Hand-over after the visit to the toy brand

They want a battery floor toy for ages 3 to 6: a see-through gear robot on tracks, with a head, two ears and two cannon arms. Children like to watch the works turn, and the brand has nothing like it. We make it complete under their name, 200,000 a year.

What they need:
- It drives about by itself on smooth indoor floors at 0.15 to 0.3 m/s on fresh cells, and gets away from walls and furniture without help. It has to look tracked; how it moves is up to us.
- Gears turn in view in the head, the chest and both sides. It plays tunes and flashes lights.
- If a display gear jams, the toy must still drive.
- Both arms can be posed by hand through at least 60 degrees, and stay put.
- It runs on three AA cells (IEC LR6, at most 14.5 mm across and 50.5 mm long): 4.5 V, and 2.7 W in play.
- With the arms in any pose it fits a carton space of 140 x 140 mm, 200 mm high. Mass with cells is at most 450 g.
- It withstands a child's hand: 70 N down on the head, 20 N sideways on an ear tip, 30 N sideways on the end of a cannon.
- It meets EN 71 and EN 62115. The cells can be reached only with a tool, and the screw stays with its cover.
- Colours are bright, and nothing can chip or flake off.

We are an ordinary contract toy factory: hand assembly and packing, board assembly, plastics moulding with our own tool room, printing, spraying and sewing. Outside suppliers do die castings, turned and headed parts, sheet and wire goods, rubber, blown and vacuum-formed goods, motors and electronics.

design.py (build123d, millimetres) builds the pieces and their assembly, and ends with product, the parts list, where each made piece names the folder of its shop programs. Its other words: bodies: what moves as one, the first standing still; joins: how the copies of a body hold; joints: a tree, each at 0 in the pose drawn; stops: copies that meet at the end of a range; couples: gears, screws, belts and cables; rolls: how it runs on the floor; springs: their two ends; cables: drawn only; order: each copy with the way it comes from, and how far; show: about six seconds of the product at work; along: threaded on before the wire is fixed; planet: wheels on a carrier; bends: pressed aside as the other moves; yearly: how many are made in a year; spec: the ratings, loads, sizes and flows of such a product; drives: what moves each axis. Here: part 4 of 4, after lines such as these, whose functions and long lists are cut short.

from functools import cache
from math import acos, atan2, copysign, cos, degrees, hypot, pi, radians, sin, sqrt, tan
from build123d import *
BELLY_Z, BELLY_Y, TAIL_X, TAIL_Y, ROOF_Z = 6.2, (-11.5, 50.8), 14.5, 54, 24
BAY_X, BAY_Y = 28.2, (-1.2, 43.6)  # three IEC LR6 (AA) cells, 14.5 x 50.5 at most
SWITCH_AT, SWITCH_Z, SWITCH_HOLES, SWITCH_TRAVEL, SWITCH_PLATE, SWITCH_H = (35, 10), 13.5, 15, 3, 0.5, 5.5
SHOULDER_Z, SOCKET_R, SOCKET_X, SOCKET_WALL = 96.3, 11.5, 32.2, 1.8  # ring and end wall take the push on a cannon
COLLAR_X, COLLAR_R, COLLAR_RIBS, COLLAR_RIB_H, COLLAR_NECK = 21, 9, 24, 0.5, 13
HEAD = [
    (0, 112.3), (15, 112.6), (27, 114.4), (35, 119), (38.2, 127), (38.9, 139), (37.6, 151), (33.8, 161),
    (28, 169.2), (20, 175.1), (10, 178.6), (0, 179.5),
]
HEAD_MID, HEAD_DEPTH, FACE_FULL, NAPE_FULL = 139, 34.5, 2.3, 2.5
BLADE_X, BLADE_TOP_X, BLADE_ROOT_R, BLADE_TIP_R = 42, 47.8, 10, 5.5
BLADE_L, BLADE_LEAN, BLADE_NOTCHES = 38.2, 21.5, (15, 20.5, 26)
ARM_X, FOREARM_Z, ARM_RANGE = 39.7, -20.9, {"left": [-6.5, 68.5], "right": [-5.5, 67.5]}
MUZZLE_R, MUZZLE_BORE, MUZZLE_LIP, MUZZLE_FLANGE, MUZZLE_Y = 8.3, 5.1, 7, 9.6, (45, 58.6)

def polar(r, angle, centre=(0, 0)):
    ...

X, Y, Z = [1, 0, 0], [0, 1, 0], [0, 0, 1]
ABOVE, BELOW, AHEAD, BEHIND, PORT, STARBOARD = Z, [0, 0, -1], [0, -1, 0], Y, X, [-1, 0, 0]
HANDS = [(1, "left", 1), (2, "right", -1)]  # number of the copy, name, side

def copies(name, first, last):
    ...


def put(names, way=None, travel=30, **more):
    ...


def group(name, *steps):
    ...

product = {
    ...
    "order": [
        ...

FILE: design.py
        group("chest drive", put("Chest shaft-1"), put("Crown wheel-1", BEHIND)),
        group("eye drive", put("Eye shaft-1"), put("Eye wheel-1", BEHIND)),
        group(
            "upright",
            put("Upright shaft-1"), put("Crown pinion-2", BELOW, 50), put("Crown pinion-3", ABOVE, 50),
            put("Drive dog-1", BELOW), put("Crown disc-1", ABOVE),
        ),
        group(
            "left arm", put("Left arm outer-1"),
            *(put(piece, STARBOARD) for piece in ("Barrel cluster-1", "Left arm inner-1", "Shoulder collar-1", ["Screw-19", "Screw-21"])),
        ),
        group(
            "right arm", put("Right arm outer-1"),
            *(put(piece, PORT) for piece in ("Muzzle-1", "Right arm inner-1", "Shoulder collar-2", ["Screw-20", "Screw-22"])),
        ),
        group("face", put("Head front-1"), put("Mouth-1", AHEAD)),
        group("right eye", put("Right eye-1"), put("Eye cap-1", AHEAD)),
        group("left eye", put("Left eye-1"), put("Eye cap-2", AHEAD)),
        group(
            "top",
            put("Core front-1"), put(copies("Lamp", 5, 6), BEHIND),
            put(["@chest drive", "@eye drive", "Headed pin-3"], BEHIND, 40), put("Crown idler-2", BEHIND),
            put(["Chest gear-1", "@right eye"], AHEAD), put("@left eye", AHEAD),
            put("@upright", BEHIND, 50), put("Core rear-1", BEHIND, 40), put(copies("Screw", 9, 12), BEHIND),
            put("Torso front-1", AHEAD, 50), put(copies("Click spring", 1, 2), BEHIND),
            *(put(f"@{name} arm", path=[[0, COLLAR_R + 1, 0], [side * 40, 0, 0]]) for _, name, side in HANDS),
            put("Torso rear-1", BEHIND, 50), put(copies("Screw", 13, 14), BEHIND, 40),
            put("@face", AHEAD, 70), put(["Left ear-1", "Right ear-1"], BEHIND, 50),
            put("Head rear-1", BEHIND, 50), put(copies("Screw", 15, 18), BEHIND, 50),
            put("Hull-1", BELOW, 40), put(copies("Screw", 23, 26), BELOW, 50),
        ),
        put("@top", ABOVE, 60),
        put(copies("Screw", 27, 30), BELOW, 60),
        put(copies("Cell", 1, 3), BELOW),
        put("Retainer-1", BELOW),
        put("Battery door-1", path=[[0, 2.2, -1.4], [0, 0, -30]], turn={"at": [0, BAY_Y[0], BELLY_Z], "axis": X, "angle": -20}),
        put("Screw-31", BELOW),
    ],
    "show": [
        {"move": {"switch": SWITCH_TRAVEL, "left arm": 45, "right arm": 30}, "seconds": 1},
        {"light": True, "seconds": 0.3},
        {"move": {"turret shaft": -720, "drive axle": 720}, "seconds": 2, "steady": True},
        {"move": {"turret shaft": -1080, "left arm": 10, "right arm": 60}, "seconds": 1, "steady": True},
        {"move": {"turret shaft": -1800, "drive axle": 1440, "left arm": 0, "right arm": 0}, "seconds": 2, "steady": True},
    ],
    "spec": {
        "grams": 330, "size": [None, None, 180], "volts": 4.5, "watts": 2.7,
        "loads": [  # the stalled motor, and a child's hand on the head, an ear and a cannon
            {"joint": "drive axle", "newton_metres": 0.08},
            {"on": "Head front-1", "newtons": 70, "way": BELOW, "at": [0, -2, HEAD[-1][1]]},
            {"on": "Left ear-1", "newtons": 20, "way": STARBOARD, "at": [BLADE_TOP_X - 1, *polar(BLADE_L, 90 - BLADE_LEAN, (0, HEAD_MID))]},
            {"on": "Muzzle-1", "newtons": 30, "way": STARBOARD, "at": [MUZZLE_R - ARM_X, 3 - MUZZLE_Y[1], SHOULDER_Z + FOREARM_Z]},
        ],
    },
}
